**Micro racing quadcopter flown through its camera**

**Who needs it**
- School flying clubs and small model shops order from our catalogue. They want a ready-built craft for racing in a sports hall, which pupils can keep running themselves.

**What it must do**
- Fly in the 66 mm class (motor to motor, on the diagonal) on one 3.8 V lithium polymer cell, charged off the craft.
- Full-throttle thrust: at least 2.5 times flying weight.
- Hover for at least 3 minutes on a charge.
- Send live video at 5.8 GHz, 25 mW, and hold picture and 2.4 GHz control across a 40 m hall.
- Let the pilot set the camera anywhere from level to at least 30° up.
- Let pupils change propellers by hand, without tools.
- Take a micro USB lead for set-up without dismantling, apart from a propeller. Plug bodies are up to 10.6 × 8.5 mm.

**Limits**
- Ready to fly: at most 40 g.
- Must fit a case compartment 110 × 110 mm and 90 mm deep, aerials up and cell fitted.
- A knock of 20 N, up or down at the end of any arm or on the front of the lens, leaves nothing bent or broken.
- Indoors and dry only.

**Making and cost**
- 2,000 a year.
- Parts and work: at most 70 euros a craft, with tooling spread over the first two years' sales.
- We are a small sheet and plastics shop with an assembly bench. We can't cut fibre laminates, and our printers take rigid filament only.

# The design

**What fits between four discs**

The 66 mm class puts each motor 33 mm from the centre and neighbouring axes 46.7 mm apart. That settles the propeller first. At 45 mm, neighbouring discs would pass 1.7 mm apart and leave only 10.5 mm from the centre to each disc, barely room for a small circuit board. At 31 mm the same lift costs 40/31, or 1.3 times, the induced power. I take 40 mm: discs 6.7 mm apart, with 13 mm free from the centre to each.

At blade height, the electronics must live in that space. Two boards side by side would spread 43 mm, under the discs, and block part of their wash. A tower keeps them in the middle, and the 90 mm depth allows it. I use the common 16 × 16 mm M2 hole pattern, turned 45°. Set square to the craft, the 20.6 mm upper board's corners would reach 14.1 mm towards the motors, at the height of the blade tips. Turned, its sides face the motors, 10.3 mm out, or 11.1 mm at the tab under the USB socket.

From the bottom up: tray, cell, plate, speed controller, flight controller, camera. The craft lands on the tray, which also holds the cell and saves legs. Landing on the bare cell would save the tray's 1.3 g, but could crush the pouch. Since it flies indoors and dry, the boards stay open. A canopy would also need another mould, which the cost aim argues against.

**Lift and current**

I budget 30.5 g and check it at the end. At 35 g each rotor carries 8.75 g, or 0.086 N, in hover. Ideal power is 0.086^1.5 / √(2 × 1.2 × 0.00126) = 0.46 W, so 1.8 W for four. If a little under a fifth of the electrical power becomes lift, hover takes about 10 W, or 2.6 A. I allow 3.1 A with the electronics. Using 80% of a 250 mAh cell gives 0.2 × 60 / 3.1 = 3.9 minutes.

Brushed motors would need simpler electronics, but their brushes wear, and a school would be forever replacing them. I buy 0703 brushless motors, 15,000 rpm/V, complete with leads; winding our own would be hopeless at 70 euros. Each gives 60 / (2π × 15,000) = 0.64 mN·m per amp: 1.9 at 3 A running and 2.5 in a burst, which the speed controller holds to 4 A. The motors would bear 6 A, or 3.8 mN·m, but the loosest propellers might slip. The propeller sits directly on the 1 mm shaft, which runs in two bronze bushes, with a washer and clip taking the upward pull. Diagonal rotors turn alike and neighbours opposite, so the reaction torques cancel in hover.

Four motors and 0.7 A for the flight controller make 12.7 A running and 16.7 A at peak. The cell and the A30 plug both bear 15 A, and 30 A in bursts. Pulling that plug is the only power switch. A 1.5 A fuse guards the flight controller's branch; the motors' path has none, because a blown fuse would drop the craft.

Propellers are injection moulded in nylon, 8,000 a year in two hands. Three crush ribs in the bore grip the plain shaft, so no screw or tool is needed.

**The plate**

The 20 N knock decides the plate. The weakest section is at the 2.2 mm hole in each arm, 22.5 mm inboard of the arm's end, where 3.94 mm of width is left. At 1.5 mm thick the stress is 20 × 22.5 / (3.94 × 1.5² / 6) = 305 MPa. Aluminium 7075-T6 yields near 500 MPa. At 1 mm the stress would be 685 MPa and the arm would stay bent.

Carbon laminate would save about 2 g, but we can't cut it. Moulded nylon would need at least 3 mm, flex three to four times as much, and cost a mould. So the plate is drilled and routed from sheet, with no tool of its own, then tumbled and anodised. Two T-shaped hooks at its sides take the battery band.

The landing tray is folded from 0.5 mm aluminium 5052 and tumbled, so that no sharp edge meets the pouch. The band holds it up with the cell inside, and its side walls bear on the roots of the arms. They stand 0.1 mm short of the plate until the band squeezes the foam pad, so the cell can't rattle. Notches in the walls fit round the heads of the left and right stack screws and keep the tray in place. With 20 N along the middle of the floor the stress is 20 × 18.9 / 4 / (24 × 0.5² / 6) = 95 MPa, half the yield stress. The floor bends by 0.16 mm, which the foam takes up.

**A camera that tilts and takes knocks**

The camera hangs in a U-shaped cradle between two ears on a mount above the tower. Two 1.4 mm screws are both pivot and clamp, and friction holds the angle. A servo would add weight for a setting made between flights.

Mount and cradle want to be soft. Then the mount's 1.7 mm holes push over the M2 studs and grip their threads, with no nuts, and the camera clicks into its cradle. Our printers can't run soft filament, so both are moulded in TPU.

Lugs on the ears run in gates in the cradle's lower edge and stop it at 0° and 35°. With 20 N on the lens rim, 11.5 mm ahead of the pivot, the lugs take 20 × 11.5 / 7.9 = 29 N on about 6.3 mm², or 4.6 MPa. That squeezes TPU but shouldn't tear it.

The receiver sits on foam tape behind the camera. At 35° its lower edge clears the mount by 0.1 mm.

**Wires near blades**

Each motor's three leads run along its arm to solder fingers on two opposite edges of the speed controller. Two motors face those edges; the leads of the other two loop round the tower's corners. A six-way plugged harness joins the boards and stays low, under the front right blades. The camera and receiver wires need slack for the tilt, so they pass through snug eyes in the mount that keep the slack above it. The video aerial stands on top, clear of the metal plate.

The micro USB socket is on the upper board, turned 15°, so that its plug passes over a motor and beside its shaft once that propeller is off. A shallow relief under the mount clears the largest plug's corner.

**Putting it together**

Motors go on first, from above, with three M1.4 screws each from below. Then come the stack screws, spacers and speed controller; its motor and battery leads are soldered while it is open. Posts, flight controller, more posts and the harness follow. The mount pushes on, the loaded cradle drops between its ears, and the pivot screws go in. Propellers, foam pad, cell, tray and band come last. For service, the mount pulls off its studs by hand.

**Against the brief**

- Class and supply: met, 66 mm and one 3.8 V cell, which is unplugged and charged off the craft.
- Mass: met at about 35 g, as an estimate. Bought pieces add up to 22 g, the plate to 4.4 g and the tray to 1.3 g; boards, mouldings and wire make the rest. That is over my own 30.5 g budget, and the metal plate is part of the reason.
- Case: met. The craft is 91 mm long with its battery plug, 87 mm wide, and 79 mm high with the camera level, where the aerial stands highest.
- Thrust: to be tested. I estimate 27 g a rotor on a sagging cell, so 4 × 27 / 35 = 3.1 times the weight.
- Hover: to be tested; 3.9 minutes by the working above.
- Video and control: the transmitter is a 25 mW, 5.8 GHz unit and the receiver a 2.4 GHz one. Reach across 40 m is to be tested.
- Tilt: met, 0 to 35°, with the receiver taped on in its place. One that sits 0.6 mm too low ends the travel at 30°, and any lower misses the target, so a gauge on the assembly bench sets its height.
- Propellers by hand: to be tested. I estimate a 30 N push or pull. The loosest hub, warm and damp, may carry only about 3.2 mN·m, so it could slip in a full 6 A burst and work its way off the shaft, towards a pupil. The speed controller therefore holds each motor's bursts to 4 A, or 2.5 mN·m, at some cost in quick response, and the loosest hubs must still be tested at that limit, warm and damp.
- USB: met with one propeller off. The largest plug, 10.6 × 8.5 mm, passes about 0.35 mm above the motor's bell and as far beside the boss round its shaft.
- 20 N knock: met for the arms, at about 60% of the yield stress. On the lens it is to be tested, above all the mount's hold on its studs.
- Indoors and dry: the open boards suit this and nothing wetter.
- Cost: not costed, so the 70 euros aren't shown. Parts, work and the tooling's share over 4,000 craft must be added up before any mould is ordered. The untooled plate, the bought motors and radio units, and the missing canopy help to keep the cost down.

Some weak spots stay open. The speed controller relies on the propellers' wash for cooling, so it must not be run hard without airflow, and its temperature in flight is untested; I must measure it at full throttle before release. The pivot screws have no lock and will need a turn now and then.

The flight cell needs the most care: it has no protection circuit, and a crushed or over-drained pouch can catch fire. So the tray, bearing on the plate rather than the pouch, takes the landings. Before the cell runs too low, the flight controller eases the throttle until the craft sinks, with the pilot still steering; the pilot must then pull the plug, because the camera and radio go on draining the cell on the ground.

The forced landing and the 4 A limit are settings in the two controllers, and I won't release the craft without them; the receiver's gauge can wait until assembly starts.

design.py (build123d, millimetres) builds the pieces and their assembly, and ends with product, the parts list, where each made piece names the folder of its shop programs. Its other words: bodies: what moves as one, the first standing still; joins: how the copies of a body hold; joints: a tree, each at 0 in the pose drawn; holds_by: the pair that keeps a setting, or hand, or load; stops: copies that meet at the end of a range; cables: drawn only; order: each copy with the way it comes from, and how far; show: about six seconds of the product at work; in_place: wound, tied or threaded where it sits; yearly: how many are made in a year; spec: the ratings, loads, sizes and flows of such a product; drives: what moves each axis; balances: it walks, flies, swims or balances; tolerances: datums, sizes and fits that matter, by piece. Part 1 of 2:

FILE: design.py
"""Micro FPV racing quadcopter: 66 mm wheelbase, one cell, four 0703 brushless motors."""

import math

from build123d import *


UP = (Align.CENTER, Align.CENTER, Align.MIN)
DOWN = (Align.CENTER, Align.CENTER, Align.MAX)

# Frame plate. Heights of the craft count from its top face; the lens looks along -y.
WHEELBASE = 66
MOTOR_R = WHEELBASE / 2
PLATE_T = 1.5
PAD_R = 4.8
ARM_ROOT_W, ARM_W, ARM_NECK = 7, 5.6, 25
PAD_BLEND, ROOT_BLEND = 8, 1.8
ARM_HOLE_D, ARM_HOLE_R = 2.2, 15.3
LOBE_R = 2.1
HOOK_X, HOOK_T, HOOK_W, HOOK_NECK, HOOK_BLEND = 16.5, 1.4, 4.8, 2.2, 0.8
CLIP_HOLE_D = 3  # clears the shaft's retainer

# Stack: the 16 x 16 M2 flight-stack pattern, turned 45 degrees
STACK_PITCH, STACK_TURN = 16, 45
STACK_R = STACK_PITCH / math.sqrt(2)
M2, M2_PITCH, M2_CLEAR = 2, 0.4, 2.2
SPACER_D, SPACER_H = 4, 4.5
POST_AF, POST_H, POST_STUD = 4, 5, 4
POST_DEPTH = 3.5  # the female thread of a stock M2 x 5 standoff; screw and stud enter 3
STACK_SCREW_L, STACK_HEAD_D, STACK_HEAD_H = 10, 3.8, 0.6
BOARD_T = 1
ESC_Z = SPACER_H
ESC_TOP = ESC_Z + BOARD_T
FC_Z = ESC_TOP + POST_H
FC_TOP = FC_Z + BOARD_T
MOUNT_Z = FC_TOP + POST_H

# Speed controller. The boards' x points to the rear left motor, their y to the rear right one.
ESC_X, ESC_Y, ESC_CORNER = 22.6, 22, 3
FINGERS, FINGER_PITCH, FINGER_W, FINGER_TIP, FINGER_HOLE_Y = 6, 2.9, 1.9, 13.8, 12.6
FINGER_X = [FINGER_PITCH * (k - (FINGERS - 1) / 2) for k in range(FINGERS)]
FINGER_HOLE_D = 0.8
JOINT_D, JOINT_H = 1.7, 0.9
SUPPLY_PADS = {"plus": (9.3, -1.3), "minus": (9.3, 1.3)}
SUPPLY_HOLE_D = 1.3
# Harness plug and socket: JST SH, six ways at 1.0
WAYS, WAY_PITCH = 6, 1
WAY_Y = [WAY_PITCH * (k - (WAYS - 1) / 2) for k in range(WAYS)]
SOCKET_X, SOCKET_L, SOCKET_W, SOCKET_H = -10.7, 4.25, 8, 2.9
PLUG_IN, PLUG_OUT, PLUG_W, PLUG_H, PLUG_Z = 3, 2, 7, 1.9, 1.5

# Flight controller
FC_SIZE, FC_CORNER = 20.6, 1.2
PORT_PADS = [(2 * k, -9.1) for k in range(-2, 3)]
PORT_HOLE_D, WIRE_HOLE_D = 0.8, 0.5
HARNESS_PADS = [(x, y) for y in (-4.45, -5.3) for x in (-4.6, -2.2, 0.2)]  # on the underside
RADIO_PADS = [(-9.3, y) for y in (0.2, 1.4, 2.6)]
VIDEO_PADS = [(9.2, y) for y in (-4.9, -3.9, -2.9, -1.9)]
# Micro-B socket on the top face, turned so that its plug passes over the bell and beside the shaft, with the propeller off
USB_MOUTH, USB_TURN, USB_AXIS = (1.2, 10.6), -15, 1.3
USB_TAB_W, USB_NOTCH_W, USB_LIP, USB_BLEND = 10, 9, 0.7, 0.5  # a tab and a notch keep the board's edge short of the mouth's flare over its whole width
USB = Pos(USB_MOUTH) * Rot(0, 0, USB_TURN)
USB_PLUG_W, USB_PLUG_H, USB_PLUG_GAP = 10.6, 8.5, 1.3  # USB 2.0 micro-B: the largest overmould, and how near it comes to the mouth

# Motor 0703, 15,000 rpm/V, bought as a wound and balanced unit: nine teeth, twelve poles. Its +x points outward along the arm.
M14, M14_PITCH, M14_CLEAR, M14_DRILL = 1.4, 0.3, 1.6, 1.1
FOOT_PCD, FOOT_W, FOOT_H = 6.6, 2.8, 1.5  # three M1.4 on 6.6: the mount of 06xx to 08xx motors
MOTOR_SCREW_L, MOTOR_HEAD_D, MOTOR_HEAD_H = 3, 2.5, 0.8
BASE_HUB_D, COLLAR_D, TUBE_D, TUBE_TOP = 4.4, 3.5, 2.8, 6.9
STATOR_D, STATOR_H, STATOR_Z = 7, 3.2, 3.3  # the interlocked stack, over the 0.1 of epoxy that insulates it from the wire
TEETH, TOOTH_W, YOKE_R, SHOE_R, SLOT_MOUTH, SLOT_CORNER = 9, 0.7, 1.85, 3.1, 0.5, 0.18
COIL_FROM, COIL_TO, COIL_THIN, COIL_THICK = 1.95, 2.9, 0.3, 0.55  # eleven turns of 0.15 wire a tooth
LEAD_D, LEAD_Z, LEAD_END = 0.7, 0.9, 5  # 30 AWG
SLEEVE_FROM, SLEEVE_L, SLEEVE_WALL = 3.8, 4.2, 0.5
BUSH_D, BUSH_L, BUSH_FLANGE_D, BUSH_FLANGE_T, BUSH_PLAY = 2, 1.5, 2.6, 0.3, 0.03
SHAFT_D, SHAFT_Z, SHAFT_L = 1, -1.45, 15  # the plain, ground 1.0 shaft that propellers of this class are bored for
WASHER_D, WASHER_T, END_PLAY = 2.2, 0.3, 0.1
WASHER_Z = -BUSH_FLANGE_T - END_PLAY - WASHER_T
GROOVE_D, GROOVE_W, CLIP_D, CLIP_T = 0.8, 0.24, 2, 0.2  # DIN 6799 size 0.8
GROOVE_Z = WASHER_Z - CLIP_T
BELL_D, BELL_Z, BELL_TOP, BEAD_D, BEAD_H = 9.7, 2.7, 8.2, 10.1, 0.7
BELL_BORE, BELL_FLOOR, BOSS_D, BOSS_TOP = 9, TUBE_TOP + BUSH_FLANGE_T + END_PLAY, 2.6, 9.2
VENTS, VENT_D, VENT_R = 4, 2, 3
RING_BORE, RING_SHOULDER, AIR_GAP = 8.3, 0.3, 0.15  # the flux ring's shoulder seats the twelve-pole ring magnet

# Propeller, 40 mm, three blades
PROP_D, BLADES = 40, 3
HUB_D, HUB_H, DOME_H = 6, 10.3, 4
PROP_BORE, PROP_BORE_L = 1.15, 5
RIBS, RIB_W, RIB_D, RIB_TOL = 3, 0.3, SHAFT_D - 0.08, 0.03  # crush ribs in the bore: a push fit on the 1.0 motor shaft, on and off by hand
HUB_BOSS_D, HUB_ROOM_D, HUB_ROOM_H, HUB_DRAFT = 2.5, 4.6, 7.2, 0.7  # cored from below
CAMBER, BLADE_EDGE = 0.09, 0.42
# radius, leading edge (y, z), trailing edge (y, z), thickness, so that the mould fills
BLADE_ROWS = [
    (1.5, 1.9, 6.2, -1.9, 1.7, 0.9),
    (4.5, 3.7, 5.9, -3.6, 1.0, 0.85),
    (7.5, 4.3, 5.0, -4.1, 0.7, 0.8),
    (11, 4.1, 3.9, -3.8, 0.7, 0.75),
    (15.5, 3.2, 3.0, -3.0, 0.9, 0.7),
    (20.2, 2.1, 2.4, -2.1, 1.2, 0.7),
]
# name: arm's angle, hand (1 anticlockwise from above), angle of the first blade
ROTORS = {"front left": (-45, -1, 100), "rear left": (45, 1, 102), "rear right": (135, -1, 71), "front right": (225, 1, 44)}

# Camera mount and cradle
MOUNT_SIZE, MOUNT_CORNER, MOUNT_T, MOUNT_EDGE = 21.6, 1.4, 1.8, 0.5
MOUNT_BAR, MOUNT_WINDOW, MOUNT_HOLE_D = 3.6, 8.4, 0.85 * M2
PIVOT_Z, TILT, TILT_MOST = 30.1, 16, 35
TILT_DOWN, TILT_UP = -TILT, TILT_MOST - TILT  # the tilt's ends, level and fully up, from where it stands
EAR_W, EAR_T, NOTCH_W, NOTCH_H = 7, 2, 2.8, 3.6
# A lug at each ear's inner foot runs in a gate in the cradle's edge, whose ends meet it squarely; y and z from the pivot
LUG_FRONT, LUG_BACK, LUG_TOP, LUG_T, GATE_PLAY = -2.6, -0.8, -7, 1.9, 0.2
HEEL_Y, HEEL_CHAMFER = 7.8, 1.3  # the cradle's bed runs back under the foam, and closes the gates
# A snug eye behind each ear holds the wires, so that their slack stays above the plate and out of the propellers
EYE_X, EYE_Y, EYE_D = 10.8, 4.9, 3.4
VIDEO_D, VIDEO_RING, SERIAL_D, SERIAL_RING = 0.45, 0.32, 0.8, 0.47  # the wires, and the circle on which they lie in their eye
EYES = [(EYE_X, VIDEO_D + 2 * VIDEO_RING), (-EYE_X, SERIAL_D + 2 * SERIAL_RING)]
CRADLE_W, CRADLE_WALL, CRADLE_CORNER = 18.8, 1.4, 2.6
CRADLE_FRONT, CRADLE_BACK, CRADLE_TOP, CRADLE_BOTTOM = -5.7, 4.2, 2.3, -9.4
GRIP_D, THROAT_W = 8.1, 7.4  # the soft ring stretches round the lens holder
PIVOT_BOSS_D, PIVOT_GRIP = 2.8, 3  # two diameters of thread for the pivot screws, in ribs that run down to the bed
BARB, BARB_LAND, BARB_H, BARB_PLAY = 0.6, 0.3, 1.6, 0.1  # a block between the camera's boards at each side hooks over their lower pin
PIVOT_SCREW_L, PIVOT_HEAD_D, PIVOT_HEAD_H = 5, 2.6, 0.9

# Camera with 25 mW transmitter, about the tilt axis: y runs back from the lens
LENS_FRONT, RIM_D, RIM_L, BARREL_D, GLASS_D = -11.5, 10, 3, 7.6, 4
HOLDER_D, HOLDER_FRONT, HOLDER_SQUARE = 8.4, -6.2, 2
CAM_X, CAM_W, CAM_H, CAM_T = -0.4, 14.2, 12, 0.8
SENSOR_Y, SENDER_Y, SHIELD_T = -2.2, 2.6, 1.6
PIN_D, PIN_X, PIN_LOW, PIN_HIGH = 0.6, 5.5, -4.8, 2.2  # the pins between the boards, about the boards' middle
BED_Z, BARB_Z, BLOCK_X = -CAM_H / 2, PIN_LOW + PIN_D / 2, PIN_X + PIN_D / 2 + BARB_PLAY
BUTTON_AT, BUTTON_W, BUTTON_T = (3.5, SENDER_Y + CAM_T, CAM_H / 2 - 0.2), 4.4, 1.7
AERIAL_X, TAB_W, TAB_H = -4.9, 5.2, 1.7
COAX_D, CORE_D, CORE_L = 1.8, 1.2, 12.3
COAX_PATH = [(AERIAL_X, SENDER_Y - COAX_D / 2, 6.2), (-4.8, 2.7, 16), (-4, 6.2, 26)]
COAX_WAY = Vector(0.14, 0.43, 0.89).normalized()
# Receiver on foam tape
FOAM_W, FOAM_H, FOAM_T, FOAM_Z, FOAM_CORNER = 17.6, 9.6, 4, -0.8, 0.6
FOAM_Y = SENDER_Y + CAM_T + SHIELD_T
RADIO_W, RADIO_H, RADIO_T, RADIO_Z = 17.8, 12.8, 1, -1
RADIO_Y = FOAM_Y + FOAM_T
SERIAL_WAYS, SERIAL_X, SERIAL_Z = 3, -8.2, -1.6  # JST SH, three ways, on the receiver's back
WHIP_D = 1.7
WHIP_PATH = [(8.5, RADIO_Y + RADIO_T / 2, 4.6), (13.5, 16.8, 8.2), (14.9, 27.7, 12), (13.4, 33, 15.4)]

CELL_W, CELL_L, CELL_T = 18, 25, 6.5
CELL_PAD_W, CELL_PAD_L, CELL_PAD_T, CELL_PAD_CORNER = 14, 27, 2, 2  # longer than the cell: it grips the pouch, and buries the front and rear stack screws' heads
# Landing tray, folded from sheet round the cell: it passes the landings to the plate, not to the pouch
TRAY_T, TRAY_BEND, TRAY_PLAY = 0.5, 0.5, 0.2
TRAY_SIDE_L, TRAY_END_W, TRAY_END_H = 24, 14, 2  # the ends stay below the cell's leads
TRAY_SQUEEZE = 0.1  # the walls stand this far short of the plate until the band squeezes the foam
TRAY_NOTCH_W, TRAY_NOTCH_H = 2.8, STACK_HEAD_H + 0.2  # round the heads of the left and right stack screws
TRAY_W = CELL_W + 2 * (TRAY_PLAY + TRAY_T)
BAND_D, BAND_SPREAD = 1.5, 5  # stretched by nearly half, it pulls 3.1 N and presses the tray on with 10 N
CELL_Z = -PLATE_T - CELL_PAD_T - CELL_T
DECK = BAND_D + TRAY_T - CELL_Z
# Battery plug: A30, two pins at 3.0
POWER_D, POWER_PITCH = 1.3, 3  # 22 AWG, thin-walled
POWER_PLUG_L, POWER_PLUG_W, POWER_PLUG_H = 6, 5.9, 4.5
POWER_PLUG_AT, POWER_PLUG_TURN = (0.5, 43.5, -1), 172
CELL_PLUG_IN, CELL_PLUG_OUT, CELL_PLUG_W, CELL_PLUG_H = 4.85, 2, 4.8, 3.3


def make_frame():
    with BuildPart() as frame:
        with BuildSketch() as plan:
            with PolarLocations(0, 4, STACK_TURN):
                Polygon((0, -ARM_ROOT_W / 2), (ARM_NECK, -ARM_W / 2), (MOTOR_R, -PAD_R), (MOTOR_R, PAD_R), (ARM_NECK, ARM_W / 2), (0, ARM_ROOT_W / 2), align=None)
            with PolarLocations(MOTOR_R, 4, STACK_TURN):
                Circle(PAD_R)
            for turn in (0, 90):
                SlotCenterToCenter(2 * STACK_R, 2 * LOBE_R, rotation=turn)
            reach = lambda v: math.hypot(v.X, v.Y)
            fillet([v for v in plan.vertices() if abs(reach(v) - ARM_NECK) < 1], PAD_BLEND)
            fillet([v for v in plan.vertices() if reach(v) < STACK_R - 1], ROOT_BLEND)
            # T hooks for the battery band
            Rectangle(2 * (HOOK_X - HOOK_T / 2), HOOK_NECK)
            with GridLocations(2 * HOOK_X - HOOK_T, 0, 2, 1):
                RectangleRounded(HOOK_T, HOOK_W, 0.4)
            fillet([v for v in plan.vertices() if abs(abs(v.Y) - HOOK_NECK / 2) < 0.01], HOOK_BLEND)
        extrude(amount=-PLATE_T)
        with PolarLocations(STACK_R, 4):
            Hole(M2_CLEAR / 2)
        with PolarLocations(ARM_HOLE_R, 4, STACK_TURN):
            Hole(ARM_HOLE_D / 2)
        with PolarLocations(MOTOR_R, 4, STACK_TURN):
            Hole(CLIP_HOLE_D / 2)
            with PolarLocations(FOOT_PCD / 2, 3):
                Hole(M14_CLEAR / 2)
    return frame.part


def make_motor_base():
    with BuildPart() as base:
        with BuildSketch() as plan:
            Circle(BASE_HUB_D / 2)
            with PolarLocations(FOOT_PCD / 4, 3):
                SlotCenterToCenter(FOOT_PCD / 2, FOOT_W)
            fillet([v for v in plan.vertices() if abs(math.hypot(v.X, v.Y) - BASE_HUB_D / 2) < 0.01 and abs(v.Y) > 0.01], 1.2)
        extrude(amount=FOOT_H)
        Cylinder(COLLAR_D / 2, STATOR_Z, align=UP)
        Cylinder(TUBE_D / 2, TUBE_TOP, align=UP)
        chamfer(base.edges().group_by(Axis.Z)[-1], 0.1)
        Hole(BUSH_D / 2)
        with PolarLocations(FOOT_PCD / 2, 3):
            Hole(M14 / 2)
    return base.part


def make_bush():
    with BuildPart() as bush:
        Cylinder(BUSH_D / 2 + 0.01, BUSH_L, align=UP)
        chamfer(bush.edges().group_by(Axis.Z)[-1], 0.15)
        Cylinder(BUSH_FLANGE_D / 2, BUSH_FLANGE_T, align=DOWN)
        Hole((SHAFT_D + BUSH_PLAY) / 2)
    return bush.part


def make_stator():
    half = math.pi / TEETH
    flank = lambda r: (r * math.cos(half - math.asin(TOOTH_W / 2 / r)), r * math.sin(half - math.asin(TOOTH_W / 2 / r)))
    side = [flank(YOKE_R), flank(SHOE_R), (SHOE_R + 0.05, SLOT_MOUTH / 2), (STATOR_D / 2 + 0.3, SLOT_MOUTH / 2)]
    with BuildSketch() as slot:
        Polygon(*[(x, -y) for x, y in side], *side[::-1], align=None)
        fillet(slot.vertices(), SLOT_CORNER)
    with BuildPart() as stator:
        with BuildSketch():
            Circle(STATOR_D / 2)
            Circle(TUBE_D / 2, mode=Mode.SUBTRACT)
            with PolarLocations(0, TEETH, 180 / TEETH):
                add(slot.sketch, mode=Mode.SUBTRACT)
        extrude(amount=STATOR_H)
    return stator.part


def make_winding():
    """Nine coils in delta, the crossovers under them, and the three lead ends."""
    with BuildPart() as coil:
        for x, build in ((COIL_FROM + 0.1, COIL_THIN), (COIL_TO, COIL_THICK)):
            with BuildSketch(Plane.YZ.offset(x)):
                RectangleRounded(TOOTH_W + 2 * build, STATOR_H + 2 * build, build)
        loft()
        Box(2 * STATOR_D, TOOTH_W, STATOR_H, mode=Mode.SUBTRACT)
    under, bend = STATOR_Z - COIL_THICK, 0.8
    with BuildPart() as tail:
        with BuildLine(Plane.XZ) as way:
            FilletPolyline((0.3 - COIL_TO, under - 0.1), (0.3 - COIL_TO, LEAD_Z), (-LEAD_END, LEAD_Z), radius=bend)
        with BuildSketch(Plane(way.line @ 0, z_dir=way.line % 0)):
            Circle(LEAD_D / 2 - 0.01)
        sweep()
    with BuildPart() as winding:
        with Locations((0, 0, STATOR_Z + STATOR_H / 2)), PolarLocations(0, TEETH):
            add(coil.part)
        with BuildSketch(Plane.XY.offset(under - 0.25)):
            Circle(COIL_TO + 0.2)
            Circle(COIL_FROM + 0.2, mode=Mode.SUBTRACT)
        extrude(amount=0.4)
        with GridLocations(0, LEAD_D, 1, 3):
            add(tail.part)
    return winding.part


def make_lead_sleeve():
    with BuildPart() as sleeve:
        with BuildSketch(Plane.YZ):
            SlotOverall(3 * LEAD_D + 2 * SLEEVE_WALL, LEAD_D + 2 * SLEEVE_WALL)
            SlotOverall(3 * LEAD_D, LEAD_D, mode=Mode.SUBTRACT)
        extrude(amount=-SLEEVE_L)
    return sleeve.part


def make_bell():
    with BuildPart() as bell:
        with BuildSketch(Plane.XZ):
            Polygon(
                (BELL_BORE / 2 + 0.1, BELL_Z), (BEAD_D / 2, BELL_Z), (BEAD_D / 2, BELL_Z + BEAD_H), (BELL_D / 2, BELL_Z + BEAD_H),
                (BELL_D / 2, BELL_TOP - 0.2), (BELL_D / 2 - 0.2, BELL_TOP), (BOSS_D / 2, BELL_TOP), (BOSS_D / 2, BOSS_TOP),
                (SHAFT_D / 2, BOSS_TOP), (SHAFT_D / 2, BELL_FLOOR), (BELL_BORE / 2, BELL_FLOOR), (BELL_BORE / 2, BELL_Z + 0.1), align=None)
        revolve(axis=Axis.Z)
        with PolarLocations(VENT_R, VENTS):
            Hole(VENT_D / 2)
    return bell.part


def make_flux_ring():
    with BuildPart() as ring:
        Cylinder(BELL_BORE / 2, BELL_FLOOR - BELL_Z, align=UP)
        Cylinder(RING_BORE / 2, STATOR_Z + STATOR_H - BELL_Z, align=UP, mode=Mode.SUBTRACT)
        Hole(RING_BORE / 2 - RING_SHOULDER)
    return ring.part


def make_magnet():
    with BuildPart() as magnet:
        Cylinder(RING_BORE / 2, STATOR_H, align=UP)
        Hole(STATOR_D / 2 + AIR_GAP)
    return magnet.part


def make_shaft():
    with BuildPart() as shaft:
        with Locations((0, 0, SHAFT_Z)):
            Cylinder(SHAFT_D / 2, SHAFT_L, align=UP)
        chamfer(shaft.edges().filter_by(GeomType.CIRCLE), 0.12)
        with BuildSketch(Plane.XY.offset(GROOVE_Z)):
            Circle(SHAFT_D)
            Circle(GROOVE_D / 2, mode=Mode.SUBTRACT)
        extrude(amount=GROOVE_W, mode=Mode.SUBTRACT)
    return shaft.part


def make_thrust_washer():
    with BuildPart() as washer:
        Cylinder(WASHER_D / 2, WASHER_T, align=UP)
        Hole(SHAFT_D / 2 + 0.025)
    return washer.part


def make_shaft_clip():
    with BuildPart() as clip:
        with BuildSketch():
            Circle(CLIP_D / 2)
            Circle(GROOVE_D / 2, mode=Mode.SUBTRACT)
            Polygon((0, -0.29), (0.4, -0.29), (CLIP_D / 2, -0.6), (CLIP_D / 2, 0.6), (0.4, 0.29), (0, 0.29), align=None, mode=Mode.SUBTRACT)
        extrude(amount=-CLIP_T)
    return clip.part


def camber_point(row, s, hand, lift=0):
    """A point of a blade's section, s from the trailing edge (0) to the leading edge (1); lift 1 is the upper face, -1 the lower."""
    x, y1, z1, y0, z0, thick = row
    slope = (z1 - z0) / (y1 - y0)
    half = BLADE_EDGE / 2 + (thick * math.hypot(1, slope) - BLADE_EDGE) / 2 * (1 - (2 * s - 1) ** 4)
    return Vector(x, hand * (y0 + (y1 - y0) * s), z0 + (z1 - z0) * s + CAMBER * (y1 - y0) * 4 * s * (1 - s) + lift * half)


def propeller(hand):
    shares = (0, 0.07, 0.18, 0.33, 0.5, 0.67, 0.82, 0.93, 1)
    with BuildPart() as blade:
        sections = []
        for row in BLADE_ROWS:
            upper, lower = (Edge.make_spline([camber_point(row, s, hand, lift) for s in shares], parameters=shares) for lift in (1, -1))
            sections.append(Face(Wire([upper, Edge.make_line(upper @ 1, lower @ 1), lower, Edge.make_line(lower @ 0, upper @ 0)])))
        loft(sections)
        Cylinder(PROP_D / 2, 2 * HUB_H, rotation=(0, 0, 180), mode=Mode.INTERSECT)
    lean = HUB_ROOM_H * math.tan(math.radians(HUB_DRAFT))
    with BuildSketch() as between_ribs:
        Circle(PROP_BORE / 2)
        with PolarLocations(PROP_BORE / 2, RIBS):
            Rectangle(PROP_BORE / 2, RIB_W, mode=Mode.SUBTRACT)
    with BuildPart() as prop:
        with BuildSketch(Plane.XZ):
            with Locations((0, HUB_H - DOME_H)):
                Ellipse(HUB_D / 2, DOME_H + 0.1)
            Rectangle(HUB_D, HUB_H, align=(Align.CENTER, Align.MIN), mode=Mode.INTERSECT)  # a flat where the gate is cut
            Rectangle(HUB_D, HUB_H - DOME_H, align=(Align.CENTER, Align.MIN))
            split(bisect_by=Plane.YZ)
        revolve(axis=Axis.Z)
        with PolarLocations(0, BLADES):
            add(blade.part)
        with BuildSketch(Plane.XZ):
            Polygon((HUB_BOSS_D / 2, 0), (HUB_ROOM_D / 2, 0), (HUB_ROOM_D / 2 - lean, HUB_ROOM_H), (HUB_BOSS_D / 2 + lean, HUB_ROOM_H), align=None)
            Polygon((0, 0), (RIB_D / 2 + 0.15, 0), (RIB_D / 2, 0.3), (RIB_D / 2, PROP_BORE_L), (0, PROP_BORE_L), align=None)
        revolve(axis=Axis.Z, mode=Mode.SUBTRACT)
        extrude(between_ribs.sketch, amount=PROP_BORE_L, mode=Mode.SUBTRACT)
    return prop.part


def make_propeller_ccw():
    return propeller(1)


def make_propeller_cw():
    return propeller(-1)


def screw(d, length, head_d, head_h):
    with BuildPart() as part:
        Cylinder(head_d / 2, head_h, align=UP)
        fillet(part.edges().group_by(Axis.Z)[-1], head_h * 0.6)
        with Locations((0, 0, head_h)):
            for turn in (0, 90):
                Box(head_d * 0.6, 0.35, head_h, rotation=(0, 0, turn), mode=Mode.SUBTRACT)
        Cylinder(d / 2, length, align=DOWN)
        chamfer(part.edges().group_by(Axis.Z)[0], d / 8)
    return part.part


def make_motor_screw():
    return screw(M14, MOTOR_SCREW_L, MOTOR_HEAD_D, MOTOR_HEAD_H)


def make_stack_screw():
    return screw(M2, STACK_SCREW_L, STACK_HEAD_D, STACK_HEAD_H)


def make_pivot_screw():
    return screw(M14, PIVOT_SCREW_L, PIVOT_HEAD_D, PIVOT_HEAD_H)


def make_spacer():
    with BuildPart() as spacer:
        Cylinder(SPACER_D / 2, SPACER_H, align=UP)
        Hole(M2_CLEAR / 2)
    return spacer.part


def standoff():
    with BuildPart() as post:
        with BuildSketch():
            RegularPolygon(POST_AF / 2, 6, major_radius=False)
        extrude(amount=POST_H)
        Cylinder(M2 / 2, POST_H + POST_STUD, align=UP)
        chamfer(post.edges().group_by(Axis.Z)[-1], 0.25)
        Cylinder(M2 / 2, POST_DEPTH, align=UP, mode=Mode.SUBTRACT)
    return post.part


def make_post():
    return standoff()


def make_top_post():
    return standoff()


def make_speed_controller():
    with BuildPart() as board:
        with BuildSketch() as plan:
            RectangleRounded(ESC_X, ESC_Y, ESC_CORNER)
            with GridLocations(FINGER_PITCH, 0, FINGERS, 1):
                RectangleRounded(FINGER_W, 2 * FINGER_TIP, 0.4)
            # the router's radius at the root of each slot
            fillet([v for v in plan.vertices() if abs(abs(v.Y) - ESC_Y / 2) < 0.01 and abs(v.X) < FINGER_X[-1]], (FINGER_PITCH - FINGER_W) / 2 - 0.001)
        extrude(amount=BOARD_T)
        with GridLocations(STACK_PITCH, STACK_PITCH, 2, 2):
            Hole(M2_CLEAR / 2)
        with GridLocations(FINGER_PITCH, 2 * FINGER_HOLE_Y, FINGERS, 2):
            Hole(FINGER_HOLE_D / 2)
        with Locations(*SUPPLY_PADS.values()):
            Hole(SUPPLY_HOLE_D / 2)
    return board.part


def make_flight_controller():
    with BuildPart() as board:
        with BuildSketch() as plan:
            RectangleRounded(FC_SIZE, FC_SIZE, FC_CORNER)
            with Locations(USB * Pos(0, -USB_LIP)):
                Rectangle(USB_TAB_W, USB_TAB_W / 2, align=(Align.CENTER, Align.MAX))
                Rectangle(USB_NOTCH_W, USB_NOTCH_W / 2, align=(Align.CENTER, Align.MIN), mode=Mode.SUBTRACT)
            fillet([v for v in plan.vertices() if v.Y > STACK_PITCH / 2 > abs(v.X)], USB_BLEND)
        extrude(amount=BOARD_T)
        with GridLocations(STACK_PITCH, STACK_PITCH, 2, 2):
            Hole(M2_CLEAR / 2)
        with Locations(*PORT_PADS):
            Hole(PORT_HOLE_D / 2)
        with Locations(*RADIO_PADS, *VIDEO_PADS):
            Hole(WIRE_HOLE_D / 2)
    return board.part


def make_solder_joint():
    with BuildPart() as joint:
        Cylinder(JOINT_D / 2, JOINT_H, align=UP)
        fillet(joint.edges().group_by(Axis.Z)[-1], JOINT_H * 0.8)
        Cylinder(FINGER_HOLE_D / 2 - 0.02, BOARD_T, align=DOWN)
    return joint.part


def sh_socket(ways):
    less = (WAYS - ways) * WAY_PITCH
    with BuildPart() as socket:
        Box(SOCKET_L, SOCKET_W - less, SOCKET_H, align=(Align.MIN, Align.CENTER, Align.MIN))
        with Locations((0, 0, PLUG_Z)):
            Box(2 * PLUG_IN, PLUG_W - less, PLUG_H, mode=Mode.SUBTRACT)
        with Locations((0, 0, PLUG_Z - PLUG_H / 2)), GridLocations(0, PLUG_W - less - 0.6, 1, 2):
            Box(2 * PLUG_IN, 0.6, 0.6, mode=Mode.SUBTRACT)  # keyways
    return socket.part


def sh_plug(ways):
    width = PLUG_W - (WAYS - ways) * WAY_PITCH
    with BuildPart() as plug:
        Box(PLUG_IN, width + 0.03, PLUG_H - 0.06, align=(Align.MIN, Align.CENTER, Align.CENTER))
        with Locations((0, 0, -PLUG_H / 2)), GridLocations(0, width - 0.6, 1, 2):
            Box(PLUG_IN, 0.54, 0.54, align=(Align.MIN, Align.CENTER, Align.CENTER))  # keys
        Box(PLUG_OUT, width, SOCKET_H - 0.1, align=(Align.MAX, Align.CENTER, Align.CENTER))
        with Locations((1 - PLUG_OUT, 0, 0)):
            Box(1, width + 2, SOCKET_H - 0.1, align=(Align.MAX, Align.CENTER, Align.CENTER))  # grip
        with Locations((-PLUG_OUT / 2, 0, SOCKET_H / 2)), GridLocations(0, WAY_PITCH, 1, ways):
            Box(1.2, 0.5, 0.8, mode=Mode.SUBTRACT)  # windows of the contacts' lances
    return plug.part


def make_harness_socket():
    return sh_socket(WAYS)


def make_harness_plug():
    return sh_plug(WAYS)


def make_receiver_socket():
    return sh_socket(SERIAL_WAYS)


def make_receiver_plug():
    return sh_plug(SERIAL_WAYS)


def usb_relief():
    """Room for the corner of the largest USB plug, in the mount's underside."""
    spare = 0.2
    with BuildPart() as room:
        with Locations(Rot(0, 0, STACK_TURN) * USB * Pos(0, USB_PLUG_GAP - spare)):
            Box(USB_PLUG_W + 2 * spare, 2, FC_TOP + USB_AXIS + USB_PLUG_H / 2 + spare - MOUNT_Z, align=(Align.CENTER, Align.MIN, Align.MIN))
    return room.part


def make_camera_mount():
    rise, relief = PIVOT_Z - MOUNT_Z, usb_relief()
    with BuildPart() as mount:
        with BuildSketch():
            RectangleRounded(MOUNT_SIZE, MOUNT_SIZE, MOUNT_CORNER, rotation=STACK_TURN)
        extrude(amount=MOUNT_T)
        fillet(mount.edges().group_by(Axis.Z)[-1], MOUNT_EDGE)
        with BuildSketch():
            with PolarLocations(0, 4):
                bar = MOUNT_BAR / 2
                Polygon((bar, bar), (MOUNT_WINDOW - bar, bar), (bar, MOUNT_WINDOW - bar), align=None)
        extrude(amount=MOUNT_T, mode=Mode.SUBTRACT)
        with BuildPart(mode=Mode.PRIVATE) as ear:
            with BuildSketch(Plane.YZ.offset(CRADLE_W / 2)):
                Rectangle(EAR_W, rise, align=(Align.CENTER, Align.MIN))
                with Locations((0, rise)):
                    Circle(EAR_W / 2)
            extrude(amount=EAR_T)
            fillet(ear.edges().group_by(Axis.X)[-1].filter_by(lambda edge: edge.center().Z > MOUNT_T), MOUNT_EDGE)
            with BuildSketch(Plane.YZ.offset(CRADLE_W / 2)):
                with Locations((0, rise)):
                    Circle(M14_CLEAR / 2)
                with Locations((0, MOUNT_T)):
                    Rectangle(NOTCH_W, NOTCH_H, align=(Align.CENTER, Align.MIN))
            extrude(amount=EAR_T, mode=Mode.SUBTRACT)
            with Locations((CRADLE_W / 2, LUG_FRONT, 0)):
                Box(LUG_T, LUG_BACK - LUG_FRONT, rise + LUG_TOP, align=(Align.MAX, Align.MIN, Align.MIN))
            mirror(about=Plane.YZ)
        add(ear.part)
        for x, hole in EYES:
            with Locations((x, EYE_Y, 0)):
                Cylinder(EYE_D / 2, MOUNT_T, align=UP)
                Cylinder(hole / 2, MOUNT_T, align=UP, mode=Mode.SUBTRACT)
        with PolarLocations(STACK_R, 4):
            Cylinder(MOUNT_HOLE_D / 2, MOUNT_T, align=UP, mode=Mode.SUBTRACT)
        add(relief, mode=Mode.SUBTRACT)
    return mount.part


def make_camera_cradle():
    side, inside, gap = CRADLE_W / 2, CRADLE_FRONT + CRADLE_WALL, SENDER_Y - SENSOR_Y - CAM_T
    gate_end = lambda z: (LUG_BACK - z * math.sin(math.radians(TILT_MOST))) / math.cos(math.radians(TILT_MOST))
    with BuildPart() as cradle:
        with BuildSketch(Plane.XZ.offset(-CRADLE_FRONT)) as face:
            with Locations((0, CRADLE_TOP)):
                Rectangle(CRADLE_W, CRADLE_TOP - CRADLE_BOTTOM, align=(Align.CENTER, Align.MAX))
            fillet(face.vertices().group_by(Axis.Y)[0], CRADLE_CORNER)
        extrude(amount=CRADLE_FRONT - HEEL_Y)
        with BuildSketch(Plane.YZ):
            with Locations((CRADLE_BACK, BED_Z)):
                Rectangle(HEEL_Y, CAM_H, align=Align.MIN)
            Polygon((HEEL_Y - HEEL_CHAMFER, CRADLE_BOTTOM), (HEEL_Y, CRADLE_BOTTOM), (HEEL_Y, CRADLE_BOTTOM + HEEL_CHAMFER), align=None)
        extrude(amount=side, both=True, mode=Mode.SUBTRACT)
        # the boards stand on the bed, which is open between them and ahead of them
        with Locations((0, inside, BED_Z)):
            Box(CRADLE_W - 2 * CRADLE_WALL, CRADLE_BACK - inside, CAM_H, align=(Align.CENTER, Align.MIN, Align.MIN), mode=Mode.SUBTRACT)
        with Locations((CAM_X, inside, BED_Z)):
            Box(2 * BLOCK_X, SENDER_Y - inside, BED_Z - CRADLE_BOTTOM, align=(Align.CENTER, Align.MIN, Align.MAX), mode=Mode.SUBTRACT)
        # the lens holder clicks down through the throat, and the lower pins under the barbs
        with BuildSketch(Plane.XZ):
            Circle(GRIP_D / 2)
            Rectangle(THROAT_W, HOLDER_D, align=(Align.CENTER, Align.MIN))
        extrude(amount=-CRADLE_FRONT, mode=Mode.SUBTRACT)
        for hand in (1, -1):
            root, tip = CAM_X + hand * BLOCK_X, CAM_X + hand * (BLOCK_X - BARB)
            with BuildSketch(Plane.XZ.offset(-SENDER_Y)):
                Polygon(*[(root, BED_Z), (hand * side, BED_Z), (hand * side, BARB_Z + BARB_H), (root, BARB_Z + BARB_H), (tip, BARB_Z + BARB_LAND), (tip, BARB_Z), (root, BARB_Z)][::hand], align=None)
            extrude(amount=gap)
        with BuildSketch(Plane.YZ.offset(side)):
            Circle(PIVOT_BOSS_D / 2)
            Rectangle(PIVOT_BOSS_D, -BARB_Z, align=(Align.CENTER, Align.MAX))
        mirror(extrude(amount=-PIVOT_GRIP), Plane.YZ)
        Cylinder(M14_DRILL / 2, CRADLE_W, rotation=(0, 90, 0), mode=Mode.SUBTRACT)
        # the gates: their front ends meet the lugs with the camera level, their rear ends with it fully up
        for hand in (1, -1):
            with BuildSketch(Plane.YZ.offset(hand * side)):
                Polygon((LUG_FRONT, CRADLE_BOTTOM), (gate_end(CRADLE_BOTTOM), CRADLE_BOTTOM), (gate_end(BED_Z), BED_Z), (LUG_FRONT, BED_Z), align=None)
            extrude(amount=-hand * (LUG_T + GATE_PLAY), mode=Mode.SUBTRACT)
    return cradle.part


def make_camera_lens():
    rim, square = LENS_FRONT + RIM_L, SENSOR_Y - HOLDER_SQUARE
    with BuildPart() as lens:
        with BuildSketch():
            Polygon(
                (0, square), (0, LENS_FRONT + 1.2), (GLASS_D / 2, LENS_FRONT + 1.2), (GLASS_D / 2, LENS_FRONT + 0.8), (3, LENS_FRONT + 0.8), (3, LENS_FRONT + 0.6),
                (RIM_D / 2 - 0.8, LENS_FRONT + 0.4), (RIM_D / 2 - 0.8, LENS_FRONT), (RIM_D / 2 - 0.2, LENS_FRONT), (RIM_D / 2, LENS_FRONT + 0.2), (RIM_D / 2, rim),
                (BARREL_D / 2, rim), (BARREL_D / 2, HOLDER_FRONT), (HOLDER_D / 2, HOLDER_FRONT), (HOLDER_D / 2, square), align=None)
        revolve(axis=Axis.Y)
        with BuildSketch(Plane.XZ.offset(-SENSOR_Y)):
            RectangleRounded(HOLDER_D + 0.2, HOLDER_D + 0.2, 0.5)
        extrude(amount=HOLDER_SQUARE)
        with BuildSketch(Plane.XZ.offset(-SENSOR_Y)):
            Circle(BARREL_D / 2 - 0.8)
        extrude(amount=HOLDER_SQUARE + 1, mode=Mode.SUBTRACT)  # the sensor's dark room
    return lens.part


def make_lens_glass():
    with BuildPart() as glass:
        with BuildSketch():
            with BuildLine():
                Polyline((0, -1), (0, 0), (GLASS_D / 2, 0), (GLASS_D / 2, -0.4))
                RadiusArc((GLASS_D / 2, -0.4), (0, -1), 3.7)
            make_face()
        revolve(axis=Axis.Y)
    return glass.part


def make_sensor_board():
    with BuildPart() as board:
        with Locations((CAM_X, SENSOR_Y, 0)):
            Box(CAM_W, CAM_T, CAM_H, align=(Align.CENTER, Align.MIN, Align.CENTER))
        with Locations((0, SENSOR_Y, 0)):
            Box(4, 0.7, 3.6, align=(Align.CENTER, Align.MAX, Align.CENTER))  # image sensor
        with Locations((0, SENSOR_Y + CAM_T, 3.8)):
            Box(3.2, 0.8, 2.6, align=(Align.CENTER, Align.MIN, Align.CENTER))  # crystal
    return board.part


def make_transmitter_board():
    with BuildPart() as board:
        with BuildSketch(Plane.XZ.offset(-SENDER_Y)):
            with Locations((CAM_X, 0)):
                Rectangle(CAM_W, CAM_H)
            with Locations((AERIAL_X, CAM_H / 2)):
                Rectangle(TAB_W, 2 * TAB_H)
        extrude(amount=-CAM_T)
        with Locations((-1, SENDER_Y, 0.5)):
            Box(6, 0.9, 6, align=(Align.CENTER, Align.MAX, Align.CENTER))  # 5.8 GHz chip
        with Locations((CAM_X, SENDER_Y + CAM_T, FOAM_Z)):
            Box(CAM_W - 2, SHIELD_T, FOAM_H - 0.6, align=(Align.CENTER, Align.MIN, Align.CENTER))  # shield
    return board.part


def make_board_pin():
    with BuildPart() as pin:
        Cylinder(PIN_D / 2, SENDER_Y - SENSOR_Y - CAM_T, rotation=(-90, 0, 0), align=UP)
    return pin.part


def chip(w, t, h):
    with BuildPart() as part:
        Box(w, t, h, align=(Align.CENTER, Align.MAX, Align.CENTER))
        fillet(part.edges().filter_by(Axis.Y), min(w, h) / 8)
    return part.part


def make_chip_capacitor():
    return chip(2, 1, 1.1)


def make_chip_resistor():
    return chip(0.5, 0.4, 1)


def make_channel_button():
    with BuildPart() as button:
        Box(BUTTON_W, BUTTON_T, 1.5, align=(Align.CENTER, Align.MIN, Align.MAX))
    return button.part


def make_button_key():
    with BuildPart() as key:
        with BuildSketch():
            RectangleRounded(2.4, 1.1, 0.2)
        extrude(amount=0.5)
    return key.part


def make_aerial_coax():
    with BuildPart() as coax:
        with BuildLine():
            Spline(*COAX_PATH, tangents=((0, 0, 1), COAX_WAY))
        with BuildSketch(Plane(COAX_PATH[0])):
            Circle(COAX_D / 2)
        sweep()
        with BuildSketch(Plane(COAX_PATH[-1], z_dir=COAX_WAY)):
            Circle(COAX_D / 2 + 0.2)
        extrude(amount=-1.6)  # the braid, folded back
    return coax.part


def make_aerial_core():
    with BuildPart() as core:
        Cylinder(CORE_D / 2, CORE_L, align=UP)  # a quarter wave at 5.8 GHz
        Hole(0.15)
    return core.part


def make_aerial_wire():
    with BuildPart() as wire:
        Cylinder(0.15, CORE_L, align=UP)
    return wire.part


def make_aerial_solder():
    with BuildPart() as solder:
        with BuildSketch(Plane.XY.offset(CAM_H / 2 + 0.1)):
            Ellipse(TAB_W / 2 - 0.1, 1.5)
            split(bisect_by=Plane.XZ)
        revolve(axis=Axis((0, 0, CAM_H / 2 + 0.1), (1, 0, 0)))
        split(bisect_by=Plane.XZ)
        with Locations((0, -COAX_D / 2, COAX_PATH[0][2])):
            Cylinder(COAX_D / 2 + 0.02, 3, align=UP, mode=Mode.SUBTRACT)
    return solder.part


def make_foam_tape():
    with BuildPart() as tape:
        with BuildSketch():
            RectangleRounded(FOAM_W, FOAM_H, FOAM_CORNER)
        extrude(amount=FOAM_T)
    return tape.part


def make_receiver():
    with BuildPart() as board:
        with Locations((CAM_X, RADIO_Y, RADIO_Z)):
            Box(RADIO_W, RADIO_T, RADIO_H, align=(Align.CENTER, Align.MIN, Align.CENTER))
        fillet(board.edges().filter_by(Axis.X), 0.3)  # shrink sleeve
        for x, w, z, h in ((4.6, 4.4, 1.8, 4.4), (-2.6, 2.2, 2.4, 3.2), (0, 1.4, 3.6, 1.4), (-1, 5, -3.4, 4)):
            with Locations((x, RADIO_Y + RADIO_T, z)):
                Box(w, 0.8, h, align=(Align.CENTER, Align.MIN, Align.CENTER))  # radio, crystal, bind button, controller
    return board.part


def make_receiver_aerial():
    with BuildPart() as whip:
        with BuildLine() as way:
            Spline(*WHIP_PATH)
        with BuildSketch(Plane(way.line @ 0, z_dir=way.line % 0)):
            Circle(WHIP_D / 2)
        sweep()
        with Locations((CAM_X, RADIO_Y, RADIO_Z)):
            Box(RADIO_W, RADIO_T, RADIO_H, align=(Align.CENTER, Align.MIN, Align.CENTER), mode=Mode.SUBTRACT)
    return whip.part


def make_cell():
    with BuildPart() as cell:
        Box(CELL_W, CELL_L, CELL_T, align=UP)
        fillet(cell.edges().filter_by(Axis.Y), 2)
    return cell.part


def make_cell_pad():
    with BuildPart() as pad:
        with BuildSketch():
            RectangleRounded(CELL_PAD_W, CELL_PAD_L, CELL_PAD_CORNER)
        extrude(amount=CELL_PAD_T)
    return pad.part


def make_landing_tray():
    """A floor with two side walls and two low ends; heights count from the floor's upper face, on which the cell lies."""
    wall = CELL_T + CELL_PAD_T - TRAY_SQUEEZE
    sides = (Plane.XZ, CELL_W + 2 * TRAY_PLAY, wall, TRAY_SIDE_L)
    ends = (Plane.YZ, CELL_L + 2 * TRAY_BEND, TRAY_END_H, TRAY_END_W)
    with BuildPart() as tray:
        for plane, room, height, length in (sides, ends):
            with BuildSketch(plane):
                with Locations((0, height)):
                    RectangleRounded(room + 2 * TRAY_T, 2 * (height + TRAY_T), TRAY_BEND + TRAY_T)
                    RectangleRounded(room, 2 * height, TRAY_BEND, mode=Mode.SUBTRACT)
                    Rectangle(room + 2 * TRAY_T, height + TRAY_T, align=(Align.CENTER, Align.MIN), mode=Mode.SUBTRACT)
            extrude(amount=length / 2, both=True)
        with Locations((0, 0, wall)):
            Box(2 * TRAY_W, TRAY_NOTCH_W, 2 * TRAY_NOTCH_H, mode=Mode.SUBTRACT)
    return tray.part


def make_cell_band():
    """One loop: over the neck of each hook, and twice under the tray."""
    r = BAND_D / 2
    neck, side, low = HOOK_X - HOOK_T - HOOK_BLEND - 0.2, HOOK_NECK / 2 + r + 0.3, CELL_Z - TRAY_T - r
    half = [(TRAY_W / 2 + 0.1, BAND_SPREAD, low), (neck, side, -PLATE_T - 1.6), (neck, side, r)]
    half += [(x, -y, z) for x, y, z in half[::-1]]
    with BuildPart() as band:
        with BuildLine() as way:
            FilletPolyline(*half, *[(-x, -y, z) for x, y, z in half], radius=1.4 * r, close=True)
        with BuildSketch(Plane(way.line @ 0, z_dir=way.line % 0)):
            Circle(r)
        sweep()
    return band.part


def make_battery_plug():
    with BuildPart() as plug:
        Box(POWER_PLUG_L, POWER_PLUG_W, POWER_PLUG_H, align=(Align.MIN, Align.CENTER, Align.CENTER))
        with Locations((POWER_PLUG_L, 0, 0)):
            Box(2 * CELL_PLUG_IN, CELL_PLUG_W, CELL_PLUG_H, mode=Mode.SUBTRACT)
        with Locations((POWER_PLUG_L, 0, POWER_PLUG_H / 2)):
            Box(2 * CELL_PLUG_IN - 2, 1.2, 2, mode=Mode.SUBTRACT)  # keyway
    return plug.part


def make_cell_plug():
    with BuildPart() as plug:
        Box(CELL_PLUG_IN, CELL_PLUG_W - 0.06, CELL_PLUG_H - 0.06, align=(Align.MAX, Align.CENTER, Align.CENTER))
        Box(CELL_PLUG_IN - 1.2, 1.1, POWER_PLUG_H / 2, align=(Align.MAX, Align.CENTER, Align.MIN))  # key
        Box(CELL_PLUG_OUT, POWER_PLUG_W - 0.1, POWER_PLUG_H, align=(Align.MIN, Align.CENTER, Align.CENTER))
    return plug.part

# Where the units sit
CRAFT = Pos(0, 0, DECK)
STACK = CRAFT * Rot(0, 0, STACK_TURN)
CAMERA = CRAFT * Pos(0, 0, PIVOT_Z) * Rot(-TILT, 0, 0)
MOTORS = [CRAFT * Rot(0, 0, arm) * Pos(MOTOR_R, 0, 0) for arm, _, _ in ROTORS.values()]
PROPS = [motor * Pos(0, 0, BOSS_TOP) * Rot(0, 0, blade - arm) for motor, (arm, _, blade) in zip(MOTORS, ROTORS.values())]
POSTS = [CRAFT * place for place in PolarLocations(STACK_R, 4, rotate=False)]
POWER_PLUG = CRAFT * Pos(POWER_PLUG_AT) * Rot(0, 0, POWER_PLUG_TURN) * Rot(-60, 0, 0)
AERIAL_END = CAMERA * Location(Plane(COAX_PATH[-1], z_dir=COAX_WAY))
FLIP = Rot(180, 0, 0)
CAPACITORS = [(-6.1, 4.9), (-6.1, 3.3), (-3, 5.1), (5.1, 5.1)]
RESISTORS = [(x, SENSOR_Y, 5.1) for x in (-0.4, 1.5, 2.7)] + [(x, SENDER_Y, 4.9) for x in (0.3, 1.3, 2.3, 3.7, 4.7, 5.7)]
BOARD_PINS = [(CAM_X + x, z) for z in (PIN_LOW, PIN_HIGH) for x in (-PIN_X, PIN_X)]
SERIAL = CAMERA * Pos(SERIAL_X, RADIO_Y + RADIO_T, SERIAL_Z) * Rot(-90, 0, 0)

if __name__ == "__main__":
    base, bush, stator, winding, sleeve = make_motor_base(), make_bush(), make_stator(), make_winding(), make_lead_sleeve()
    bell, ring, magnet, shaft, washer, clip = make_bell(), make_flux_ring(), make_magnet(), make_shaft(), make_thrust_washer(), make_shaft_clip()
    clockwise, anticlockwise = make_propeller_cw(), make_propeller_ccw()
    motor_screw, stack_screw, pivot_screw = make_motor_screw(), make_stack_screw(), make_pivot_screw()
    spacer, post, top_post = make_spacer(), make_post(), make_top_post()
    joint, pin, capacitor, resistor = make_solder_joint(), make_board_pin(), make_chip_capacitor(), make_chip_resistor()
    assembly = Compound(children=[
        CRAFT * make_frame(),  # Frame-1
        *[m * base for m in MOTORS],  # Motor base
        *[m * end * bush for m in MOTORS for end in (Pos(0, 0, 0), Pos(0, 0, TUBE_TOP) * FLIP)],  # Bush
        *[m * Pos(0, 0, STATOR_Z) * stator for m in MOTORS],  # Stator
        *[m * winding for m in MOTORS],  # Winding
        *[m * Pos(-SLEEVE_FROM, 0, LEAD_Z) * sleeve for m in MOTORS],  # Lead sleeve
        *[m * Rot(0, 0, 15) * bell for m in MOTORS],  # Bell
        *[m * Pos(0, 0, BELL_Z) * ring for m in MOTORS],  # Flux ring
        *[m * Pos(0, 0, STATOR_Z) * magnet for m in MOTORS],  # Magnet
        *[m * shaft for m in MOTORS],  # Shaft
        *[m * Pos(0, 0, WASHER_Z) * washer for m in MOTORS],  # Thrust washer
        *[m * Pos(0, 0, WASHER_Z) * clip for m in MOTORS],  # Shaft clip
        *[m * Pos(0, 0, -PLATE_T) * foot * FLIP * motor_screw for m in MOTORS for foot in PolarLocations(FOOT_PCD / 2, 3)],  # Motor screw
        *[p * clockwise for p in PROPS[0::2]],  # Propeller CW
        *[p * anticlockwise for p in PROPS[1::2]],  # Propeller CCW
        *[p * Pos(0, 0, -PLATE_T) * FLIP * stack_screw for p in POSTS],  # Stack screw
        *[p * spacer for p in POSTS],  # Spacer
        *[p * Pos(0, 0, ESC_TOP) * post for p in POSTS],  # Post
        *[p * Pos(0, 0, FC_TOP) * top_post for p in POSTS],  # Top post
        STACK * Pos(0, 0, ESC_Z) * make_speed_controller(),  # Speed controller-1
        *[STACK * Pos(x, side * FINGER_HOLE_Y, ESC_TOP) * joint for side in (-1, 1) for x in FINGER_X],  # Solder joint
        STACK * Pos(SOCKET_X, 0, ESC_TOP) * make_harness_socket(),  # Harness socket-1
        STACK * Pos(SOCKET_X, 0, ESC_TOP + PLUG_Z) * make_harness_plug(),  # Harness plug-1
        STACK * Pos(0, 0, FC_Z) * make_flight_controller(),  # Flight controller-1
        CRAFT * Pos(0, 0, MOUNT_Z) * make_camera_mount(),  # Camera mount-1
        CAMERA * make_camera_cradle(),  # Camera cradle-1
        *[CAMERA * Rot(0, side * 90, 0) * Pos(0, 0, CRADLE_W / 2 + EAR_T) * pivot_screw for side in (1, -1)],  # Pivot screw
        CAMERA * make_camera_lens(),  # Camera lens-1
        CAMERA * Pos(0, LENS_FRONT + 1.2, 0) * make_lens_glass(),  # Lens glass-1
        CAMERA * make_sensor_board(),  # Sensor board-1
        CAMERA * make_transmitter_board(),  # Transmitter board-1
        *[CAMERA * Pos(x, SENSOR_Y + CAM_T, z) * pin for x, z in BOARD_PINS],  # Board pin
        *[CAMERA * Pos(x, SENSOR_Y, z) * capacitor for x, z in CAPACITORS],  # Chip capacitor
        *[CAMERA * Pos(at) * resistor for at in RESISTORS],  # Chip resistor
        CAMERA * Pos(BUTTON_AT) * make_channel_button(),  # Channel button-1
        CAMERA * Pos(BUTTON_AT) * Pos(0, BUTTON_T / 2, 0) * make_button_key(),  # Button key-1
        CAMERA * make_aerial_coax(),  # Aerial coax-1
        AERIAL_END * make_aerial_core(),  # Aerial core-1
        AERIAL_END * make_aerial_wire(),  # Aerial wire-1
        CAMERA * Pos(AERIAL_X, SENDER_Y, 0) * make_aerial_solder(),  # Aerial solder-1
        CAMERA * Pos(CAM_X, FOAM_Y, FOAM_Z) * Rot(-90, 0, 0) * make_foam_tape(),  # Foam tape-1
        CAMERA * make_receiver(),  # Receiver-1
        CAMERA * make_receiver_aerial(),  # Receiver aerial-1
        SERIAL * make_receiver_socket(),  # Receiver socket-1
        SERIAL * Pos(0, 0, PLUG_Z) * make_receiver_plug(),  # Receiver plug-1
        CRAFT * Pos(0, 0, -PLATE_T - CELL_PAD_T) * make_cell_pad(),  # Cell pad-1
        CRAFT * Pos(0, 0, CELL_Z) * make_cell(),  # Cell-1
        CRAFT * Pos(0, 0, CELL_Z) * make_landing_tray(),  # Landing tray-1
        CRAFT * make_cell_band(),  # Cell band-1
        POWER_PLUG * make_battery_plug(),  # Battery plug-1
        POWER_PLUG * Pos(POWER_PLUG_L, 0, 0) * make_cell_plug(),  # Cell plug-1
    ])


def spot(place, *point):
    return list((place * Pos(*point)).position)


def copies(name, count, unit=0):
    """The names of one unit's copies of a piece."""
    return [f"{name}-{unit * count + k + 1}" for k in range(count)]


def cable(d, finish, fixed, moving=()):
    """A wire along the corners given, each corner rounded; the last ones may ride on the camera."""
    points = [Vector(p) for p in (*fixed, *moving)]
    legs = list(zip(points, points[1:]))
    stations = [points[0], *((a + b) / 2 for a, b in legs[1:-1]), points[-1]]
    return {"d": d, "finish": finish, "through": [["camera" if k >= len(fixed) else "frame", list(p), list((b - a).normalized())] for k, (p, (a, b)) in enumerate(zip(stations, legs))]}


def motor_leads():
    """From the fingers' holes to the sleeves: three straight along the facing arm, three round the stack's corner; the far side is the same, turned."""
    leads = []
    for turn in (0, 180):
        stack, craft = STACK * Rot(0, 0, turn), CRAFT * Rot(0, 0, turn)
        for k in range(3):
            lane = (k - 1) * LEAD_D
            drop = lambda x, z: [spot(stack, x, -FINGER_HOLE_Y, height) for height in (ESC_Z, z)]
            along = [(FINGER_X[k] / 2 + 0.6, -17.4, 1), (lane, -21, LEAD_Z), (lane, LEAD_END - MOTOR_R, LEAD_Z)]
            leads.append(cable(LEAD_D, "black rubber", [*drop(FINGER_X[k], 1.8), *(spot(stack, *p) for p in along)]))
            corner = [(14.8 + 0.7 * k, 0.6 - 2.9 * k, 2.4 + 0.3 * k), (14.6 + 0.6 * k, 6.5, 2.2 + 0.8 * k)]
            along = [(19.5, -lane, LEAD_Z), (MOTOR_R - LEAD_END, -lane, LEAD_Z)]
            leads.append(cable(LEAD_D, "black rubber", [*drop(FINGER_X[-1 - k], 1.8 - 0.5 * k), *(spot(craft, *p) for p in corner), *(spot(stack, *p) for p in along)]))
    return leads


def harness():
    """Ground, throttle 4 to 1 and cell plus: out of the plug, round in a loop that stays low under the blades, and in between socket and post to the flight controller's underside."""
    wires, mouth, level = [], SOCKET_X - PLUG_OUT, ESC_TOP + PLUG_Z
    for k, colour in enumerate(("black", "blue", "green", "yellow", "white", "red")):
        (x, y), tier, d = HARNESS_PADS[k], k % 3, 0.5 if colour in ("blue", "green") else 0.8
        bow, low, high = mouth - 1.9 - 0.3 * k, level + 1.6 - 1.1 * tier, FC_Z - d / 2
        way = [(mouth, WAY_Y[k], level), (bow, WAY_Y[k], level), (bow, y - 0.7, level + 0.7 - 0.85 * tier), (x - 5, y, low), (x - 2, y, high), (x + 0.6, y, high)]
        wires.append(cable(d, f"{colour} plastic", [spot(STACK, *p) for p in way]))
    return wires


def through_eye(x, at):
    """The straight run of one wire through an eye of the mount, at its place in the bundle."""
    return [spot(CRAFT * Pos(x, EYE_Y, MOUNT_Z) * at, 0, 0, z) for z in (-1.3, MOUNT_T / 2, MOUNT_T + 1.3)]


def radio_wires():
    """Signal, 5 V and ground: under the mount to its right eye, and from there in a bow, which is their slack for the tilt, to the receiver's plug."""
    wires = []
    for k, (colour, (x, y), at) in enumerate(zip(("yellow", "red", "black"), RADIO_PADS, PolarLocations(SERIAL_RING, 3, 105, rotate=False))):
        height, lane = FC_TOP + 4.3 - 0.6 * k, -3.2 - 0.9 * k
        way = [(x, y, FC_TOP), (x, y, height), (lane, y + 1, height), (lane, 7.5, height - 0.3)]
        pole = (k - 1) * WAY_PITCH
        end = [(-4.2 - 0.3 * k, 1.5 + pole, -3.5 + pole), (-4.8 + 0.3 * k, pole, PLUG_Z), (-PLUG_OUT, pole, PLUG_Z)]
        wires.append(cable(SERIAL_D, f"{colour} plastic", [*(spot(STACK, *p) for p in way), *through_eye(-EYE_X, at)], [spot(SERIAL, *p) for p in end]))
    return wires


def video_wires():
    """Video in, video out, 5 V and ground: straight up into the mount's left eye, in a bow of slack behind the ear, and in between cheek and foam to the transmitter, high enough to clear the ear at every tilt."""
    wires, cheek, slot, back = [], CRADLE_W / 2, (CRADLE_BACK + FOAM_Y) / 2, SENDER_Y + CAM_T + VIDEO_D / 2
    for k, (colour, (x, y), at) in enumerate(zip(("yellow", "green", "red", "black"), VIDEO_PADS, PolarLocations(VIDEO_RING, 4, -45, rotate=False))):
        z = CRADLE_TOP - 0.1 - 0.5 * k
        way = [spot(STACK, x, y, height) for height in (FC_TOP, FC_TOP + 1.8)]  # inside the board's edge, 3.5 from the blades
        end = [(cheek + 1.9 - 0.4 * k, 7, -3), (cheek + 1.9 - 0.4 * k, slot + 0.2, z), (cheek - 1, slot, z), (cheek - 2.2, slot, z), (CAM_X + CAM_W / 2 - 0.5, back, z)]
        wires.append(cable(VIDEO_D, f"{colour} plastic", [*way, *through_eye(EYE_X, at)], [spot(CAMERA, *p) for p in end]))
    return wires


def power_leads():
    """The craft's lead from the speed controller to its plug, and the cell's lead from there to the cell."""
    leads, pad_z = [], ESC_TOP + POWER_D / 2
    tail, rear, middle = POWER_PLUG_L + CELL_PLUG_OUT, CELL_L / 2, CELL_Z + CELL_T / 2
    for colour, side, pad, bow in (("red", 1, SUPPLY_PADS["plus"], [(10.6, 16, 4.2), (12.6, 31, 2.4)]), ("black", -1, SUPPLY_PADS["minus"], [(9, 17, 5), (8.2, 31, 1.4)])):
        y = -side * POWER_PITCH / 2
        leads.append(cable(POWER_D, f"{colour} plastic", [spot(STACK, *pad, pad_z), spot(STACK, 12.6, pad[1], pad_z), *(spot(CRAFT, *p) for p in bow), spot(POWER_PLUG, -5 - side, y, 0), spot(POWER_PLUG, 0, y, 0)]))
        back = [(-13 + y, 32, middle), (-4 + y, 25 - y, middle), (-4 + y, rear, middle)]
        leads.append(cable(POWER_D, f"{colour} plastic", [spot(POWER_PLUG, tail, y, 0), spot(POWER_PLUG, tail + 7 - y, y, 0), *(spot(CRAFT, *p) for p in back)]))
    return leads


CAMERA_UNIT = "FPV camera 600 lines with 5.8 GHz 25 mW video transmitter, 5 V 0.25 A"
RADIO_UNIT = "2.4 GHz serial receiver, 5 V 0.04 A"
MOTOR_UNIT = "brushless outrunner motor 0703, 15000 KV, 3.8 V, 3 A, 6 A in bursts, shaft 1.0, with leads"
POWER_UNIT = "A30 two-way battery connector with solid pins, 15 A, 30 A in bursts"
PROP_NAMES = ["Propeller CW-1", "Propeller CCW-1", "Propeller CW-2", "Propeller CCW-2"]
CAMERA_PARTS = ["Camera lens-1", "Lens glass-1", "Sensor board-1", "Transmitter board-1", "Channel button-1", "Button key-1", "Aerial coax-1", "Aerial core-1", "Aerial wire-1", "Aerial solder-1",
                *copies("Board pin", len(BOARD_PINS)), *copies("Chip capacitor", len(CAPACITORS)), *copies("Chip resistor", len(RESISTORS))]
RADIO_PARTS = ["Receiver-1", "Receiver aerial-1", "Receiver socket-1"]
STATOR_PARTS = ["Motor base", "Stator", "Winding", "Lead sleeve"]
ROTOR_PARTS = ["Bell", "Flux ring", "Magnet", "Shaft", "Thrust washer", "Shaft clip"]
ABOVE, BELOW = [0, 0, 1], [0, 0, -1]
CELL_VOLTS, KV, RUN_AMPS, PEAK_AMPS, RUN_RPM = 3.8, 15000, 3, 4, 40000  # the speed controller holds bursts to 4 A, so that no propeller slips
TORQUE_PER_AMP = 60 / (2 * math.pi * KV)


def way(place, *direction):
    return list(Vector(spot(place, *direction)) - place.position)


def thread(male, d, pitch, start, end):
    return {"male": male, "d": d, "pitch": pitch, "from": list(start), "to": list(end)}


def nylon_post(*threads):
    return {"bought": f"male-female hexagon standoff M2 x {POST_H} + {POST_STUD}, {POST_AF} across flats, nylon", "material": "PA6", "finish": "black plastic", "grams": 0.08,
            "threads": [thread(False, M2, M2_PITCH, (0, 0, 0), (0, 0, POST_DEPTH)), *threads]}
